**Kick-off: full-rim eyeglass frame for adults**

Our opticians want a bold, dark tortoiseshell frame. Their customers bring back frames whose pattern has worn off at the edges, so on this one it must run right through. We plan 20,000 a year.

**Size and fit**
- Marked 51-18-145: lens width 51 mm and gap between lenses 18 mm, each within 0.5 mm; temple length 145 mm within 2 mm.
- Lenses at least 36 mm high, for progressives.
- Front no wider than 150 mm, to suit our cases.
- At most 35 g with clear display lenses, which customers look through when trying it on.
- When worn, the front leans 4 to 10 degrees toward the cheeks.

**Use**
- Worn all day against skin, sweat and rain. The head pushes each temple outward with up to 2 N at the ear, about 90 mm behind the folding joint. The fit must last for months between adjustments.
- Opticians fit ordinary prescription lenses: base 4 curve, edge ground to a 120 degree V. They change lenses, adjust the fit and service the folding joints with a frame warmer and ordinary hand tools.
- The frame must pass ISO 12870.

**Look**
- A small gold accent sits at each upper outer corner of the front, as on the rest of the range. It is at most 6 mm long and 1 mm proud, so that it doesn't catch hair, and always points the same way.

**Cost and shop**
- Factory cost: 20 dollars at most, display lenses included.
- We are a plastic-frame maker with some small moulding and casting. We use stock cutters only, and we have no equipment for welding or machining very small metal parts.

Please come back with a layout, the main sizes, a making plan and a verdict on each target above.

**Design reasoning**

## What the head does to the frame

Each ear pushes outward with 2 N, 90 mm behind the joint: 180 N mm at each joint, for hours every day. Slow creep therefore matters as much as strength. The optician must also be able to reshape the frame with warm air.

## Design decisions

**1. Pattern through the thickness: block cellulose acetate.** Injection-moulded nylon would be cheaper per piece, but its tortoiseshell would be a print or film, which is the complaint we are answering. Patterned acetate sheet can be cut anywhere and still shows its pattern. It also softens at about 60 to 70 °C, within reach of a frame warmer.

**2. Mill the front flat, then press it to its curve.** Carved directly to its curve, the front would need a block about 14 mm thick and a groove cut along a curved path. Flat, it fits 8 mm sheet and the groove stays level. That saves material and machine time, which the 20 dollar limit asks for. The blank is laid out along the mid-thickness, so that lengths survive pressing.

**3. Rims that hold a V-edged lens.**
- The rims are 4.5 mm thick, about 4 mm wide at the brow and 2.25 mm at the narrowest.
- The groove is a 120 degree V, 0.7 mm deep and 2 mm behind the face. Stock cutters can make it: a dovetail cutter for one flank, small level steps for the other.
- The lens ridge enters by 0.6 mm. To escape, the rim must grow by 2π × 0.6 = 3.8 mm on a 154 mm circumference, or 2.4%. That is easy warm and unlikely cold.
- The eyes are cut 0.6% small, so that the rim closes tightly on the lens.
- Across one eye, brow and lower rim together are about 6.6 mm wide. 2 N × 103 mm on 6.6 × 4.5²/6 = 22 mm³ gives 9 to 10 MPa, against a yield of about 30.

**4. Nose pads in one piece with the front.** Pads on wire arms adjust more easily, but add small metal parts and assembly work. The endpieces already need over 7 mm of sheet with their stock, so pads 3.5 mm high behind a 4.5 mm rim bring it only to 8 mm. Each pad is about 17 mm long.

**5. The temple's heel is the opening stop.** If the hinge knuckles stopped the temple, they would do so at their 1.4 mm radius: 180 / 1.4 = 129 N. Instead the heel butts against the endpiece, 4.6 mm from the screw axis: 180 / 4.6 = 39 N. Both faces are mitred at 10 degrees and cut after the hinges are in, so scatter in hinge depth doesn't alter the opening angle. The endpiece is 6.8 mm thick at the hinge and 10.6 mm high, like the heel.

**6. A hinge sunk from behind.** Riveted hinges are strong, but their rivets would come through the face where the gold accent sits. A bought five-barrel hinge with an anvil-shaped anchor is pushed hot into a shallow pocket instead. Its ledges measure (3.4 − 1.2) × 6 = 13.2 mm², so 39 N gives 3 MPa in the acetate. More than 1.5 mm remains between the anchor and the accent's holes. An M1.4 screw lets any optician tighten the joint.

**7. A metal core in each temple.** Plain acetate would carry 2 N, but it creeps and the ear bend would open. A hard-drawn nickel silver wire of 1.4 mm holds the bend. In a temple 3.4 mm thick it has 1.0 mm of acetate over each side.
- Near the hinge the wire becomes a ribbed blade, 4.6 mm wide and 1.2 mm thick between ribs. Taken alone at the end of the hinge foot, it sees 2 N × 84 mm / 1.1 mm³ = 150 MPa, against a yield of about 500. Past the blade the wire alone would yield, so the acetate must share the load: at 15 mm from the screw, 2 N × 75 mm on 9.6 × 3.4²/6 = 18.5 mm³ gives it 8 MPa at most.
- Laying the core between two cemented layers is the alternative. It leaves a joint line in the pattern, so the hot core is driven into solid acetate.

**8. Temple line.** The temple leaves the front 6 degrees downward, which sets the lean. It bows 5 degrees toward the head, so the tips stand about 121 mm apart; straight temples would stand 133 mm apart. The ear bend starts 89 mm from the screw and turns 32.5 degrees.

**9. Accents cast in zinc.** We need 40,000 a year and cannot machine such small metal. A die gives the diamond, its chevron groove and two pins in one shot. The pins hold it in line, and the chevron shows which end goes outward. Two like pins would let it in reversed, so the inner one is 1.25 mm thick and the outer one 0.95 mm. The inner pin's tip, 1.15 mm, can't enter the outer pin's 1 mm hole; its own hole is 1.3 mm, still hidden under the diamond.

**10. Display lenses moulded in acrylic.** Cutting from sheet means curving and edging 40,000 lenses one by one. A mould gives curve and bevel together. The gate needs a flat on the ridge, which I put at the upper outer corner, hidden in the groove.

## Making

- **Front:** mill flat from 8 mm acetate with pads, hinge pockets and groove; drill the accent holes; tumble, polish, press warm.
- **Temples:** mill straight from acetate sheet, tumble, polish, core, then bend warm. The blank is 0.2 mm thinner, because the core swells it.
- **Accents:** die-cast, tumble, plate gold.
- **Lenses:** mould, then trim the gate.
- **Bought:** front hinge halves, cores with welded hinge halves, and screws with a locking patch. Matched trade parts avoid equipment we lack.

## Assembly

1. Press the front, sink in the front hinge halves and mitre the butt faces.
2. Drive a hot core into each temple, mitre the heel, and form bow and ear bend.
3. Mesh the hinges and drive the screws from above.
4. Sand the joints flush and buff.
5. Glue in the accents. They lie less than 4 mm from the sanded ends, so they must follow the buffing.
6. Warm the rims and snap in the lenses.
7. Align, fold and inspect.

## Verdict on the brief

| Target | Verdict |
|---|---|
| Pattern right through | Met by the material |
| 51-18-145 | Met: 51.1, 17.9 and 145 mm |
| Lens height 36 mm | Met: 41 mm |
| Front within 150 mm | Met: 136.6 mm, about 137.2 once the lenses stretch it |
| 35 g | Met: about 33 g, of which acetate 18, lenses 8 and metal 7 |
| Lean 4 to 10 degrees | Met: 6 degrees |
| 2 N at each ear | Met on stress in rims, anchor, blade and temple; the bought hinge's weld is to be tested |
| Fit lasting months | To be tested; the front has no core, and past the blade the temples rely partly on their acetate, so both will relax somewhat. Their creep under a lasting 8 to 10 MPa must be worked out before release |
| Prescription lenses, ordinary tools | Met for lenses, hinges and temples: base 4 rim, 120 degree groove, screw hinge, acetate that softens warm. The fixed nose pads allow little adjustment; whether that is enough is a question for your opticians, still open |
| Accent | Met: 5 mm long, 0.8 mm proud; its unlike pins let it in only one way round |
| ISO 12870 | To be tested, including sweat, endurance and nickel release |
| 20 dollars | Not costed: sheet, bought parts, machine time and handwork must be added up before release; served by flat milling, cast accents, moulded lenses and bought hinges |

**Weak spots, not all settled**
- At the gate flat the lens ridge enters the groove by as little as 0.1 mm. The rest of the closed rim holds it.
- The second temple folds onto the first, stays about 4 degrees further open and must be opened first.
- The hinge has no washer or spring, so it needs retightening as it wears. How soon is open; if the endurance test shows less than months, it must get a washer.
- The screws stand close beside endpiece and temple and need a thin driver blade.
- Driving the core straight through solid acetate needs proving before we commit.

design.py (build123d, millimetres) builds the pieces and their assembly, and ends with product, the parts list, where each made piece names the folder of its shop programs. Its other words: bodies: what moves as one, the first standing still; joins: how the copies of a body hold; joints: a tree, each at 0 in the pose drawn; after: joints that move first; holds_by: the pair that keeps a setting, or hand, or load; lifted: off the floor for this move; stops: copies that meet at the end of a range; order: each copy with the way it comes from, and how far; show: about six seconds of the product at work; set: formed after fitting; yearly: how many are made in a year; spec: the ratings, loads, sizes and flows of such a product.

FILE: design.py
"""The pieces are drawn as seen from before the wearer: X to the wearer's left, Y up, Z forward.
Side 1 is the wearer's left, side -1 the right. Temples and their hinges are drawn folded, with the screw at the origin."""
from functools import cache
from math import acos, asin, cos, degrees, radians, sqrt, tan

from build123d import *


# Front: half of its outline, and the opening of one eye
HALF_W, END_TOP, END_LOW = 68.3, 21.6, 11
BROW = [(0, 19.8), (6, 20.1), (12, 21), (20, 22.5), (28, 23.6), (40, 24.3), (55, 23.7)]
RIM = [(66, 10.5), (64.4, 8.5), (63.3, 4), (62, -3.5), (60.5, -9.1), (57.6, -15.4), (53.2, -19.7), (47, -21.8),
       (38, -22.4), (27, -21.2), (19.9, -18.3), (14, -12.9), (9.9, -5.6), (7.3, 0.8), (5.5, 6.2), (3.4, 9.2), (0, 10.2)]
EYE = [(9.6, 7.5), (10.7, 12.7), (14.4, 16.5), (20, 18.4), (27, 19.5), (36, 19.9), (46, 19.2), (53, 17.5), (57.5, 14.5), (59.1, 10),
       (59.4, 3.5), (58.3, -6), (55.5, -13.8), (52, -17.4), (46, -19.4), (38.5, -19.9), (30, -19.2), (22, -16.8), (16, -11.8), (12, -4), (10.2, 2)]
EDGE_R, CORNER_R = 0.5, 0.8
BUMP_X, BLEND_R = 6, 5  # raised bridge
RIM_T, END_T, BUMP_H = 4.5, 6.8, 1.2  # thickness of rims and endpieces, rise of the bridge
WRAP, CROWN = 3, 2.8  # each rim is pressed to its lens's curve: turned back by this angle, its middle so far out of the flat
LUG_X, LUG_R, LUG_RAMP, LUG_BLEND = 66.5, 6.5, 55, 3  # conical lug behind the endpiece
MITRE, MITRE_STOCK, END_STOCK = 10, 0.3, 1  # butt faces and ends are left full, and cut once the hinges are in
END_LEAN = 30  # the blank's ends are undercut, so that their stock lies at the joint and runs out at the face
PAD_X, PAD_Y, PAD_LEAN, PAD_H = 10.5, -2, 21, 3.5  # nose pads
PAD_R, PAD_CREST, PAD_ROUND = 12, 1.2, 0.55  # each is a segment of a disc with two conical flanks
PAD_SPLAY, PAD_DRAFT = 18, 2  # toward nose and lens, as milled; the rim's curve brings the splay to 26 degrees

# Lens of base 4, with the opticians' V bevel of 120 degrees
LENS_W, LENS_GAP = 51, 18
LENS_R, LENS_T, LENS_SINK = 131, 2, 2  # its middle lies so far behind the face
GROOVE, BEAD, FLANK = 0.7, 0.6, 30  # depth in the rim, blunted height on the lens
GATE_TURN, GATE_SINK = 30, 0.5  # a flat on the ridge at the upper outer corner keeps the gate's vestige off the groove
RIM_STRETCH = 0.006  # the rims are cut smaller by this share, and stretch warm over the lenses once the hinges are in

# Stud
STUD_X, STUD_Y, STUD_L, STUD_W, STUD_DROOP = 62.2, 16.4, 5, 3.2, 4
STUD_EDGE, CHEVRON = 0.1, (0.7, 1.5)  # a groove follows its two outer edges, so far in from the tip
STUD_H, STUD_DRAFT, CHEVRON_DEPTH, CHEVRON_DRAFT = 0.8, 5, 0.15, 40
PIN_X, PIN_D, PIN_TIP, PIN_L, PIN_HOLE, PIN_DEPTH = 1.1, 0.95, 0.85, 1.6, 1, 2  # two pins set its direction
PIN_KEY = 0.3  # the inner pin and its hole are wider by this, so that the stud can't go in reversed

# Temple: places along it count from the screw
TEMPLE_L, TILT, TEMPLE_T = 145, 6, 3.4
SHAFT_AT, NECK_AT, STRIDE = -4, 128, 6
HEIGHTS = [(SHAFT_AT, 10.6), (25, 9.1), (50, 7.9), (70, 6.8), (85, 5.9), (100, 5.6), (115, 5.9), (NECK_AT, 6.4)]
PADDLE_AT, RIDGE_AT, RIDGE_T, TIP_T = 131.5, 141.7, 4.5, 2.2
PADDLE_TOP, PADDLE_LOW, FLARE, TIP_CUT, FLARE_R, PADDLE_R = 5.5, -3.3, 3.3, 2.5, 3.5, 2
BEVEL, BEVEL_TO, BEVEL_RUN = 0.9, 104, 24  # along the upper inner edge, running out in the ear bend
EAR_AT, EAR_R, EAR = 89, 50, 32.5
BOW_AT, BOW_R, BOW = 50, 400, 5  # toward the head
SWELL = 0.2  # the core swells the soft blank in its clamp; its volume is taken evenly off the blank's outer face

# Catalogue core: hard-drawn wire, ribbed blade, and the temple's hinge half welded on
WIRE_D, WIRE_TO, BLADE_W, BLADE_TO, TAPER_TO, RIB_PITCH = 1.4, 131, 4.6, 11, 15, 0.8
BLADE_AT, POINT, RIB_DEPTH = -1, 0.4, 0.1
CORE_GRIP = 0.02  # the acetate shrinks onto the core

# Catalogue five-barrel hinge for a spectacle screw M1.4 x 0.3
HINGE_Y, FOOT_W, FOOT_TO, FOOT_PROUD, FOOT_PLAY = 16.2, 4.8, 6.2, 0.15, 0.2
HEEL, CORE_Z = 2.2, -3.7  # from the screw to the butt faces and to the core
KNUCKLE_R, LEAF, TAPPED, WEB_TO = 1.4, 0.7, 1.5, 2.4  # the halves are matched, so that the leaves fill their slots
ANCHOR_W, ANCHOR_L, FLANGE_T, WAIST, WAIST_H, ANVIL_H, ANVIL_LEAD = 3.4, 6, 0.6, 1.2, 1.2, 0.9, 0.5
FLANGE_SINK = 0.2  # below the butt face, clear of the mitre cutter
POCKET_GRIP, POCKET_DEPTH, POCKET_R = 0.2, 2, 1.1  # the anvil melts on past the floor, and drives the melt into the waist
SCREW_D, PITCH, BORE, HEAD_D, HEAD_H, SLOT = 1.4, 0.3, 1.44, 2.5, 0.7, 0.3

AJAR_LEFT, AJAR_RIGHT = -1.3, 3
POSE = Pos(0, 0, 18.2) * Rot(14.7, -4.1, 0)

LENS_X, FACE_R = (LENS_W + LENS_GAP) / 2, LENS_R + LENS_SINK
CENTRE = Vector(LENS_X, 0, CROWN) - Vector(0, 0, FACE_R).rotate(Axis.Y, WRAP)  # of the left lens's curve, and of its rim's
BOW_TO, EAR_TO = BOW_AT + BOW_R * radians(BOW), EAR_AT + EAR_R * radians(EAR)
OUTER_Z, INNER_Z = CORE_Z - TEMPLE_T / 2, CORE_Z + TEMPLE_T / 2
FOOT_Z, FOOT_TOP = CORE_Z + WIRE_D / 2, INNER_Z + FOOT_PROUD
STACK = 4 * LEAF + TAPPED
MESH_Y = STACK / 2 - 2.5 * LEAF  # middle of the middle knuckle
HINGE_X = HALF_W + OUTER_Z
STANDING, HANGING = (Align.CENTER, Align.CENTER, Align.MIN), (Align.CENTER, Align.CENTER, Align.MAX)


def handed(shape, side):
    """The shape as drawn for side 1, its mirror image for -1."""
    return shape if side > 0 else shape.mirror(Plane.YZ)


def rim_edges(part):
    """The edges where the walls of an outline meet the two faces."""
    walls = [f for f in part.faces() if abs(f.normal_at().Z) < 0.01]
    on_faces = [e for f in part.faces() if f not in walls for e in f.edges()]
    return [e for f in walls for e in f.edges() if e in on_faces]


def face_z(x, y=0, below=0, formed=True):
    return CENTRE.Z + sqrt((FACE_R - below) ** 2 - (abs(x) - CENTRE.X) ** 2 - y * y) if formed else -below


def developed(x, y, below):
    """Where a place of the formed front's left half, so far below its face, lies in the flat blank.

    The mid-layer keeps its length both ways. The raised bridge takes as much of it as the rims' curves would, run on to the middle.
    """
    mid, r = FACE_R - RIM_T / 2, FACE_R - below
    return mid * (asin(CENTRE.X / mid) + asin((x - CENTRE.X) / r)), mid * asin(y / r)


def on_face(x, y, below=0, formed=True):
    """A place in the left half of the front, so far below its face, with Z pointing out of the face."""
    at = Vector(x, y, face_z(x, y, below)) if formed else Vector(*developed(x, y, below), -below)
    out = at - CENTRE if formed else Vector(0, 0, 1)
    return Plane(at, x_dir=Vector(0, 1).cross(out), z_dir=out).location


def pivot_place(side):
    return Pos(side * HINGE_X, HINGE_Y, face_z(HINGE_X, HINGE_Y) - END_T - HEEL / cos(radians(MITRE)))


def hinge_place(side):
    return pivot_place(side) * Pos(0, MESH_Y) * Rot(0, side * MITRE, 0)


def seat_place(formed=True):
    """The left butt face, over the middle of the hinge's flange."""
    flat, bent = (on_face(HINGE_X, HINGE_Y, RIM_T, state) for state in (formed, True))
    return flat * bent.inverse() * hinge_place(1) * Pos(0, 0, HEEL)


def blank_end(y=0):
    """The outer edge of the left butt face in the flat blank, with its stock."""
    edge = (hinge_place(1) * Pos(HALF_W - HINGE_X, 0, HEEL)).position
    return on_face(HALF_W + END_STOCK, y, FACE_R - (edge - CENTRE).length, formed=False).position


def pad_place(formed=True):
    return on_face(PAD_X, PAD_Y, RIM_T, formed) * Pos(0, 0, PAD_R - PAD_H) * Rot(0, 0, PAD_LEAN)


def stud_place(side, formed=True):
    """X points to the stud's outer tip."""
    left = Plane(on_face(STUD_X, STUD_Y, 0, formed) * Rot(0, 0, -STUD_DROOP))
    return Plane(*(Vector(side * v.X, v.Y, v.Z) for v in (left.origin, left.x_dir, left.z_dir))).location


def pin_places(side, formed=True):
    return [stud_place(side, formed) * Pos(x, 0) for x in (-PIN_X, PIN_X)]


def rim_points(points, below, formed):
    """As drawn, or else developed and not yet stretched."""
    return points if formed else [tuple(v / (1 + RIM_STRETCH) for v in developed(x, y, below)) for x, y in points]


@cache
def eye_curve(formed=True):
    return Edge.make_spline([Vector(p) for p in rim_points(EYE, LENS_SINK, formed)], periodic=True)


@cache
def front_outline(formed=True):
    end, top, low = (HALF_W, END_TOP, END_LOW) if formed else (blank_end().X, blank_end(END_TOP).Y, blank_end(END_LOW).Y)
    brow, rim = rim_points(BROW, RIM_T / 2, formed) + [(end, top)], [(end, low)] + rim_points(RIM, RIM_T / 2, formed)
    with BuildSketch() as outline:
        with BuildLine():
            Spline([(-x, y) for x, y in brow[:0:-1]] + brow)
            Spline(rim + [(-x, y) for x, y in rim[-2::-1]])
            for x in (-end, end):
                Line((x, top), (x, low))
        make_face()
        fillet(outline.vertices(), CORNER_R)
    return outline.face()


def front_plan():
    """The formed front from above, in X and Z."""
    end = HALF_W + LENS_GAP
    with BuildSketch() as plan:
        with BuildLine():
            for below in (0, RIM_T):
                root = face_z(BUMP_X, 0, below)
                ThreePointArc((-BUMP_X, root), (0, root + BUMP_H), (BUMP_X, root))
                for s in (-1, 1):
                    ThreePointArc([(s * x, face_z(x, 0, below)) for x in (BUMP_X, LENS_X, end)])
            for x in (-end, end):
                Line((x, face_z(x)), (x, face_z(x, 0, RIM_T)))
        make_face()
        fillet([v for v in plan.vertices() if abs(v.X) < HALF_W], BLEND_R)
    return plan.face()


@cache
def pad_section():
    nose, lens = (PAD_CREST / 2 + PAD_R * tan(radians(angle)) for angle in (PAD_SPLAY, PAD_DRAFT))
    with BuildSketch() as section:
        Polygon((-nose, 0), (lens, 0), (PAD_CREST / 2, PAD_R), (-PAD_CREST / 2, PAD_R), align=None)
        fillet(section.vertices().group_by(Axis.Y)[-1], PAD_ROUND)
    return section.face()


def eye_ring(out, lift=0, formed=True, count=72):
    """Points round the left eye, so far out from its opening and so far before the root of its groove."""
    eye, points = eye_curve(formed), []
    for k in range(count):
        at, outward = eye @ (k / count), (eye % (k / count)).cross(Vector(0, 0, -1))
        root = at + outward * GROOVE
        points.append(at + outward * out + Vector(0, 0, face_z(root.X, root.Y, LENS_SINK, formed) + lift))
    return points


def bevel_body(depth, blunt=None, formed=True):
    """All that lies inside a V of this depth round the left eye; a lens's V is blunted at a lesser height."""
    tip = [(blunt, 1), (blunt, -1)] if blunt else [(depth, 0)]
    rings = [eye_ring(out, way * (depth - out) / tan(radians(FLANK)), formed) for out, way in [(-1, 1), *tip, (-1, -1)]]
    rings = [[Vector(p.X, p.Y, RIM_T) for p in rings[0]], *rings, [Vector(p.X, p.Y, -2 * END_T) for p in rings[0]]]
    return Solid.make_loft([Wire(Edge.make_spline(r, periodic=True, parameters=list(range(len(r) + 1)))) for r in rings], ruled=True)


def lens_ball(offset):
    return Pos(CENTRE) * Rot(90, 0, 0) * Solid.make_sphere(LENS_R + offset)


@cache
def make_front(formed=True):
    """Pressed to its curves, closed round hinges and lenses, and mitred; or else flat, as it is milled."""
    hinge = make_front_hinge()
    with BuildPart() as pad:
        revolve(pad_section(), Axis.X)
        split(bisect_by=Plane.XY.offset(PAD_H - PAD_R + EDGE_R), keep=Keep.BOTTOM)
    with BuildPart() as lug:
        Cone(LUG_R, LUG_R + RIM_T * tan(radians(LUG_RAMP)), RIM_T, align=STANDING)
        fillet(lug.edges().group_by(Axis.Z)[0], LUG_BLEND / 2)
    with BuildPart() as mitre, Locations((0, 0, 0 if formed else -MITRE_STOCK)):
        Box(3 * LUG_R, 3 * LUG_R, RIM_T, align=HANGING)
    with BuildPart() as sheet:
        if formed:
            axis = Axis(CENTRE, (1, 0, 0))
            revolve((Rot(90, 0, 0) * front_plan()).rotate(axis, -90), axis, 180)
        else:
            Box(3 * HALF_W, HALF_W, RIM_T, align=HANGING)
        add([handed(on_face(LUG_X, HINGE_Y, RIM_T, formed) * Pos(0, 0, -PAD_H) * lug.part, side) for side in (1, -1)])
        fillet(sheet.edges(Select.NEW), LUG_BLEND)
    with BuildPart() as front:
        with BuildSketch():  # forming leans the walls with the face; they are drawn parallel
            add(front_outline(formed))
            add([handed(Face(Wire(eye_curve(formed))), side) for side in (1, -1)], mode=Mode.SUBTRACT)
        extrude(amount=HALF_W, both=True)
        add(sheet.part, mode=Mode.INTERSECT)
        fillet(rim_edges(front.part), EDGE_R)
        for side in (1, -1):
            add(handed(pad_place(formed) * pad.part, side))
            add(handed(bevel_body(GROOVE, formed=formed), side), mode=Mode.SUBTRACT)
            add(handed(seat_place(formed) * mitre.part, side), mode=Mode.SUBTRACT)
            if formed:
                with Locations(hinge_place(side)):
                    Box(ANCHOR_W, ANCHOR_L, HEEL + FLANGE_SINK, align=STANDING, mode=Mode.SUBTRACT)
                    add(hinge, mode=Mode.SUBTRACT)
            else:
                extrude(handed(pocket_floor(), side), amount=END_T, dir=(0, 0, -1), mode=Mode.SUBTRACT)
                split(bisect_by=Plane((side * developed(HALF_W, 0, 0)[0], 0, 0), z_dir=(-side, 0, -tan(radians(END_LEAN)))))
            for place, wider in zip(pin_places(side, formed), (PIN_KEY, 0)):
                with Locations(place):
                    Hole((PIN_HOLE + wider) / 2, PIN_DEPTH)
    return front.part


def pocket_floor():
    with BuildSketch() as floor:
        RectangleRounded(ANCHOR_W - POCKET_GRIP, ANCHOR_L - POCKET_GRIP, POCKET_R)
    return Pos(seat_place(False).position) * Pos(0, 0, POCKET_DEPTH) * floor.face()


def gate_flat():
    """The left lens's gate flat, facing outward, with its origin at the gate."""
    way = Vector(1, 0).rotate(Axis.Z, GATE_TURN)
    return Plane(max(eye_ring(BEAD - GATE_SINK, count=360), key=way.dot), x_dir=(0, 0, 1), z_dir=way)


def make_lens(side):
    with BuildPart() as lens:
        add(bevel_body(GROOVE, BEAD))
        add(lens_ball(LENS_T / 2), mode=Mode.INTERSECT)
        add(lens_ball(-LENS_T / 2), mode=Mode.SUBTRACT)
        split(bisect_by=gate_flat(), keep=Keep.BOTTOM)
    return handed(lens.part, side)


def make_stud():
    tips = [STUD_L / 2 - back for back in CHEVRON]
    outer, inner = ([(x - STUD_L, STUD_W), (x, 0), (x - STUD_L, -STUD_W)] for x in tips)
    with BuildPart() as stud:
        with BuildSketch():
            Polygon((STUD_L / 2, 0), (0, STUD_W / 2), (-STUD_L / 2, 0), (0, -STUD_W / 2))
        extrude(amount=STUD_H, taper=STUD_DRAFT)
        chamfer(stud.edges().group_by(Axis.Z)[-1], STUD_EDGE)
        with BuildSketch(Plane.XY.offset(STUD_H)):
            Polygon(outer[::-1] + inner, align=None)
        extrude(amount=-CHEVRON_DEPTH, taper=CHEVRON_DRAFT, mode=Mode.SUBTRACT)
        for x, wider in ((-PIN_X, PIN_KEY), (PIN_X, 0)):
            with Locations((x, 0)):
                Cone((PIN_TIP + wider) / 2, (PIN_D + wider) / 2, PIN_L, align=HANGING)
    return stud.part


def station(s, formed=True):
    """The place on the core's line at s from the screw: X along it, Y up, Z toward the head."""
    bow = min(max(degrees((s - BOW_AT) / BOW_R), 0), BOW) * formed
    ear = min(max(degrees((s - EAR_AT) / EAR_R), 0), EAR) * formed
    first, second = min(s, BOW_AT), min(s, EAR_AT)
    return (Pos(first, 0, CORE_Z + BOW_R) * Rot(0, -bow, 0) * Pos(second - first - BOW_R * radians(bow), -EAR_R, -BOW_R)
            * Rot(0, 0, -ear) * Pos(s - second - EAR_R * radians(ear), EAR_R, 0))


def across(s, formed=True):
    return Plane(station(s, formed) * Plane.YZ.location)


def spot(s, y=0, formed=True):
    return (station(s, formed) * Pos(0, y)).position


def half_height(s):
    return Edge.make_spline([Vector(p) for p in HEIGHTS]).intersect(Plane.YZ.offset(s))[0].Y / 2


def bevel_at(s):
    return BEVEL * min(1, (BEVEL_TO - s) / BEVEL_RUN)


@cache
def temple_outline(formed):
    def seen(points):
        return [tuple(spot(s, y, formed))[:2] for s, y in points]

    places = range(SHAFT_AT, NECK_AT, STRIDE)
    paddle = seen([(PADDLE_AT, -PADDLE_LOW), (PADDLE_AT + FLARE, PADDLE_TOP), (TEMPLE_L - TIP_CUT, PADDLE_TOP),
                   (TEMPLE_L, PADDLE_TOP - TIP_CUT), (TEMPLE_L, PADDLE_LOW + TIP_CUT), (RIDGE_AT, PADDLE_LOW)])
    with BuildSketch() as outline:
        with BuildLine():
            upper = Spline(seen((s, half_height(s)) for s in places) + paddle[:1])
            lower = Spline(seen((s, -half_height(s)) for s in places) + paddle[-1:])
            Polyline(paddle)
            Line(upper @ 0, lower @ 0)
        make_face()
        fillet(outline.vertices().sort_by_distance(paddle[0])[0], FLARE_R)
        fillet([outline.vertices().sort_by_distance(p)[0] for p in paddle[1:]], PADDLE_R)
    return outline.face()


@cache
def paddle_profiles(outer=0):
    """The paddle from its edge, with Y from the outer face: the wedge that it thickens as, and the facet cut from its tip."""
    past, slope = 2 * TEMPLE_L - RIDGE_AT, (RIDGE_T - TEMPLE_T) / (RIDGE_AT - PADDLE_AT)
    with BuildSketch() as wedge:
        Polygon((NECK_AT, outer), (past, outer), (past, RIDGE_T + slope * (past - RIDGE_AT)), (PADDLE_AT, TEMPLE_T), (NECK_AT, TEMPLE_T), align=None)
        fillet(wedge.vertices().sort_by_distance((PADDLE_AT, TEMPLE_T))[0], FLARE_R)
    with BuildSketch() as facet:
        high = 2 * RIDGE_T - TIP_T
        Polygon((2 * RIDGE_AT - TEMPLE_L, high), (past, 2 * TIP_T - RIDGE_T), (past, high), align=None)
    return wedge.face(), facet.face()


def foot_outline(play=0):
    """The round-ended foot of the hinge, run on past the heel."""
    with BuildSketch() as foot, Locations((FOOT_TO - 1.5 * FOOT_W, 0)):
        SlotOverall(3 * FOOT_W + play, FOOT_W + play)
    return foot.face()


@cache
def temple_body(formed):
    start, thinner = SHAFT_AT - STRIDE, 0 if formed else SWELL
    wedge, facet = (station(NECK_AT, formed) * Pos(-NECK_AT, 0, -TEMPLE_T / 2) * Rot(90, 0, 0) * p for p in paddle_profiles(thinner))
    with BuildPart() as sheet:
        with BuildLine():
            if formed:
                bow = ThreePointArc([spot(s) for s in (BOW_AT, (BOW_AT + BOW_TO) / 2, BOW_TO)])
                Line(spot(start), bow @ 0)
                Line(bow @ 1, bow @ 1 + (bow % 1) * TEMPLE_L / 2)
            else:
                Line(spot(start), spot(TEMPLE_L, formed=False))
        with BuildSketch(across(start)), Locations((0, thinner / 2)):
            Rectangle(TEMPLE_L / 2, TEMPLE_T - thinner)
        sweep()
        split(bisect_by=across(NECK_AT, formed), keep=Keep.BOTTOM)
        extrude(wedge, amount=2 * PADDLE_TOP, both=True)
    with BuildPart() as temple:
        extrude(temple_outline(formed), amount=TEMPLE_L, both=True)
        add(sheet.part, mode=Mode.INTERSECT)
        fillet([e for e in rim_edges(temple.part) if e.center().X > 0], EDGE_R)
        extrude(facet, amount=2 * PADDLE_TOP, both=True, mode=Mode.SUBTRACT)
        for s in range(SHAFT_AT, BEVEL_TO + 1, STRIDE):
            with BuildSketch(across(s, formed)), Locations((half_height(s) - bevel_at(s), TEMPLE_T / 2)):
                Rectangle(4 * BEVEL, BEVEL, rotation=-45, align=(Align.CENTER, Align.MIN))
        loft(mode=Mode.SUBTRACT)
        heel = Rot(0, 0, TILT) * Rot(0, -MITRE * formed, 0) * Pos(-HEEL, 0)  # square in the blank; mitred, it stops the open temple
        split(bisect_by=Plane(heel * Plane.YZ.location))
        with BuildSketch(Plane.XY.offset(FOOT_Z - 2 * CORE_GRIP)):
            add(foot_outline(FOOT_PLAY))
        extrude(amount=TEMPLE_T, mode=Mode.SUBTRACT)
    return temple.part


def make_temple(side, formed=True):
    """With the core driven in and the bends formed, or else the straight, solid blank."""
    with BuildPart() as temple:
        add(temple_body(formed))
        if formed:
            add(make_core(-1, shrink=CORE_GRIP), mode=Mode.SUBTRACT)
    return handed(temple.part, -side)

def make_core(side, shrink=0):
    """A pointed wire on a blade of its own thickness, as bent inside the temple. Shrunk, it is the temple's channel, open at the heel."""
    start, wide, thick = SHAFT_AT if shrink else BLADE_AT, BLADE_W / 2 - shrink, WIRE_D / 2 - shrink
    ribs = [(BLADE_TO - k * RIB_PITCH, CORE_Z + way * thick) for k in range(int(BLADE_TO / RIB_PITCH)) for way in (1, -1)]
    with BuildPart() as core:
        with BuildLine():
            for before, a, b in ((TAPER_TO, BOW_AT, BOW_TO), (BOW_TO, EAR_AT, EAR_TO)):
                Line(spot(before), spot(a))
                ThreePointArc(spot(a), spot((a + b) / 2), spot(b))
            Line(spot(EAR_TO), spot(WIRE_TO))
        with BuildSketch(across(TAPER_TO)):
            Circle(thick)
        sweep()
        chamfer(core.edges().sort_by(Axis.X)[-1], POINT)
        with BuildSketch(Plane.XY.offset(CORE_Z)):
            Polygon((start, wide), (start, -wide), (BLADE_TO, -wide), (TAPER_TO, -thick), (TAPER_TO, thick), (BLADE_TO, wide), align=None)
        extrude(amount=thick, both=True)
        with BuildSketch(Plane.XZ), Locations([(s, z) for s, z in ribs if s > FOOT_TO + RIB_PITCH / 2 or z < CORE_Z]):
            Rectangle(RIB_PITCH / 2, 2 * RIB_DEPTH)
        extrude(amount=BLADE_W, both=True, mode=Mode.SUBTRACT)
    return handed(core.part, -side)

def knuckle_profile():
    """A knuckle of the temple's half, and the web that slopes from it to the foot."""
    web = Vector(WEB_TO, FOOT_TOP)
    touch = web.normalized().rotate(Axis.Z, degrees(acos(KNUCKLE_R / web.length))) * KNUCKLE_R
    with BuildSketch() as profile:
        with BuildLine():
            Polyline((-KNUCKLE_R, 0), (-KNUCKLE_R, FOOT_TOP), web, touch)
            ThreePointArc(touch, (0, KNUCKLE_R), (-KNUCKLE_R, 0))
        make_face()
    return profile.face()


def make_temple_hinge(side):
    with BuildPart() as hinge:
        with BuildSketch(Plane.XY.offset(FOOT_Z)):
            add(foot_outline(), rotation=-TILT)
        extrude(amount=FOOT_TOP - FOOT_Z)
        split(bisect_by=Plane.YZ.offset(-KNUCKLE_R))
        with BuildSketch(Plane.XZ):
            add(knuckle_profile())
        extrude(amount=STACK / 2, both=True)
        with Locations([(0, MESH_Y + s * LEAF, FOOT_TOP) for s in (1, -1)]):
            Box(2 * FOOT_TO, LEAF, FOOT_TO, align=STANDING, mode=Mode.SUBTRACT)
        with Locations(Plane.ZX.offset(STACK / 2)):  # only the lowest knuckle is tapped, so the screw squeezes the stack
            CounterBoreHole(SCREW_D / 2, BORE / 2, STACK - TAPPED)
    return handed(hinge.part, -side)


def make_front_hinge():
    """Two knuckles on a flange, and under it the anvil that lies buried in the endpiece."""
    with BuildPart() as hinge:
        with BuildSketch(Plane.XZ) as anchor:
            with Locations((0, HEEL + FLANGE_SINK)):
                Rectangle(ANCHOR_W, FLANGE_T + WAIST_H + ANVIL_H, align=(Align.CENTER, Align.MIN))
            chamfer(anchor.vertices().group_by(Axis.Y)[-1], ANVIL_LEAD)
            with Locations([(s * (WAIST + ANCHOR_W) / 2, HEEL + FLANGE_SINK + FLANGE_T) for s in (1, -1)]):
                Rectangle(ANCHOR_W, WAIST_H, align=(Align.CENTER, Align.MIN), mode=Mode.SUBTRACT)
        extrude(amount=ANCHOR_L / 2, both=True)
        with BuildSketch(*[Plane.XZ.offset(s * LEAF) for s in (1, -1)]):
            Circle(KNUCKLE_R)
            Rectangle(2 * KNUCKLE_R, HEEL + FLANGE_SINK, align=(Align.CENTER, Align.MIN))
            Circle(BORE / 2, mode=Mode.SUBTRACT)
        extrude(amount=LEAF / 2, both=True)
    return hinge.part


def make_hinge_screw():
    with BuildPart() as screw:
        Cylinder(SCREW_D / 2, STACK, align=HANGING)
        Cylinder(HEAD_D / 2, HEAD_H, align=STANDING)
        fillet(screw.edges().group_by(Axis.Z)[-1], SLOT)
        with Locations((0, 0, HEAD_H)):
            Box(HEAD_D, SLOT, HEAD_H, mode=Mode.SUBTRACT)
    return screw.part


PIVOT_L, PIVOT_R = (POSE * pivot_place(side) for side in (1, -1))
ARM_L, ARM_R = PIVOT_L * Rot(0, -AJAR_LEFT, 0), PIVOT_R * Rot(0, AJAR_RIGHT, 0)
SHAFT_L, SHAFT_R = ARM_L * Rot(0, 0, TILT), ARM_R * Rot(0, 0, -TILT)

if __name__ == "__main__":
    stud, front_hinge, screw = make_stud(), make_front_hinge(), make_hinge_screw()
    assembly = Compound(children=[
        POSE * make_front(),  # Front-1
        POSE * make_lens(1),  # Lens left-1
        POSE * make_lens(-1),  # Lens right-1
        *[POSE * stud_place(side) * stud for side in (1, -1)],  # Stud
        *[POSE * hinge_place(side) * front_hinge for side in (1, -1)],  # Front hinge
        SHAFT_L * make_temple(1),  # Temple left-1
        SHAFT_R * make_temple(-1),  # Temple right-1
        SHAFT_L * make_core(1),  # Core left-1
        SHAFT_R * make_core(-1),  # Core right-1
        ARM_L * make_temple_hinge(1),  # Temple hinge left-1
        ARM_R * make_temple_hinge(-1),  # Temple hinge right-1
        *[arm * Pos(0, STACK / 2, 0) * Rot(-90, 0, 0) * screw for arm in (ARM_L, ARM_R)],  # Hinge screw
    ])

ACETATE = {"material": "acetate", "finish": "#33190c plastic"}
GILT = {"material": "nickel silver", "finish": "gold"}
CORE = "temple core 1.4 x 132, hard drawn, with ribbed blade and welded five-barrel hinge half, {}"
THREAD = {"d": SCREW_D, "pitch": PITCH}
UP, AHEAD = Plane(POSE).y_dir, Plane(POSE).z_dir
SWING = {"left": 90 - AJAR_LEFT, "right": 90 - AJAR_RIGHT}
SIDES = [("left", 1, 1, Plane(SHAFT_L)), ("right", 2, -1, Plane(SHAFT_R))]  # name, number of its copies, side, temple's axes

product = {
    "name": "Acetate eyeglass frame 51-18-145",
    "yearly": 20000,
    "pieces": {
        "Front": {"folder": "front", **ACETATE, "set": True},  # formed warm, and closed round anchors and lenses once they are in
        **{f"Lens {name}": {"folder": f"lens_{name}", "material": "acrylic", "finish": "clear"} for name in SWING},
        "Stud": {"folder": "stud", "material": "zinc", "finish": "gold"},
        # The core is driven in straight, and bent with the temple afterwards.
        **{f"Temple {name}": {"folder": f"temple_{name}", **ACETATE, "set": True} for name in SWING},
        # A hinge maker sells these as a matched set, plated over a nickel barrier.
        "Front hinge": {"bought": "sink-in front half of a five-barrel spectacle hinge, anvil anchor 3.4 x 6", **GILT},
        **{f"Core {name}": {"bought": CORE.format(name), **GILT} for name in SWING},
        **{f"Temple hinge {name}": {"bought": CORE.format(name), **GILT,
                                    "threads": [{"male": False, **THREAD, "from": [0, TAPPED - STACK / 2, 0], "to": [0, -STACK / 2, 0]}]} for name in SWING},
        "Hinge screw": {"bought": "slotted spectacle screw M1.4 x 5 overall, head 2.5, with locking patch", "material": "stainless steel 316", "finish": "gold",
                        "threads": [{"male": True, **THREAD, "from": [0, 0, TAPPED + PITCH / 2 - STACK], "to": [0, 0, -STACK]}]},
    },
    "bodies": {
        "front": ["Front-1"],
        **{f"{name} temple": [f"Temple {name}-1", f"Core {name}-1", f"Temple hinge {name}-1", f"Hinge screw-{n}"] for name, n, *_ in SIDES},
    },
    "joins": [join for name, n, *_ in SIDES for join in (
        [f"Lens {name}-1", "Front-1", "snap"],  # into the warmed rim
        [f"Stud-{n}", "Front-1", "glue"],
        ["Front-1", f"Front hinge-{n}", "stake"],  # no punch: the hot anchor is sunk in, and the melt fills its waist
        [f"Core {name}-1", f"Temple {name}-1", "press"],  # melted into solid acetate, and locked by its ribs and the ear bend
    )],
    "joints": [{"name": name, "type": "hinge", "on": "front", "moves": f"{name} temple", "at": list(shaft.origin), "axis": list(UP * -side),
                "range": [0, SWING[name]], "holds_by": [f"Temple hinge {name}-1", f"Front hinge-{n}"], "lifted": True,
                **({"after": {"right": SWING["right"]}} if name == "left" else {})} for name, n, side, shaft in SIDES],
    "stops": [*[{"joint": name, "at": SWING[name], "between": [f"Temple {name}-1", "Front-1"]} for name in SWING],
              {"joint": "left", "at": 0, "between": ["Temple left-1", "Front-1"]},
              {"joint": "right", "at": 0, "between": ["Temple right-1", "Temple left-1"]}],
    "order": [
        {"put": ["Front-1"]},
        *[{"put": [f"Front hinge-{n}"], "from": list(-Plane(POSE * hinge_place(side)).z_dir), "travel": 10} for _, n, side, _ in SIDES],
        *[step for name, n, side, shaft in SIDES for step in (
            # Core and temple are drawn bent, but are still straight at this step
            {"group": f"{name} temple", "steps": [{"put": [f"Temple {name}-1"]},
                                                 {"put": [f"Core {name}-1", f"Temple hinge {name}-1"], "from": list(shaft.x_dir * side), "travel": TEMPLE_L}]},
            {"put": [f"@{name} temple"], "from": list(-AHEAD), "travel": 25},
            {"put": [f"Hinge screw-{n}"], "from": list(UP), "travel": 12},
        )],
        # The joints are sanded flush and buffed before the gilt studs and the clear lenses go in.
        *[{"put": [f"Stud-{n}"], "from": list(Plane(POSE * stud_place(side)).z_dir), "travel": 5} for _, n, side, _ in SIDES],
        {"put": ["Lens left-1", "Lens right-1"], "from": list(AHEAD), "travel": 15},
    ],
    "show": [{"move": {"right": SWING["right"]}, "seconds": 1.5}, {"move": {"left": SWING["left"]}, "seconds": 1.5},
             {"move": {"left": 0}, "seconds": 1.5}, {"move": {"right": 0}, "seconds": 1.5}],
    "spec": {"grams": 30, "loads": [{"joint": name, "newtons": 2} for name in SWING]},  # a head spreads the temples with 1 to 2 N at the ears
}
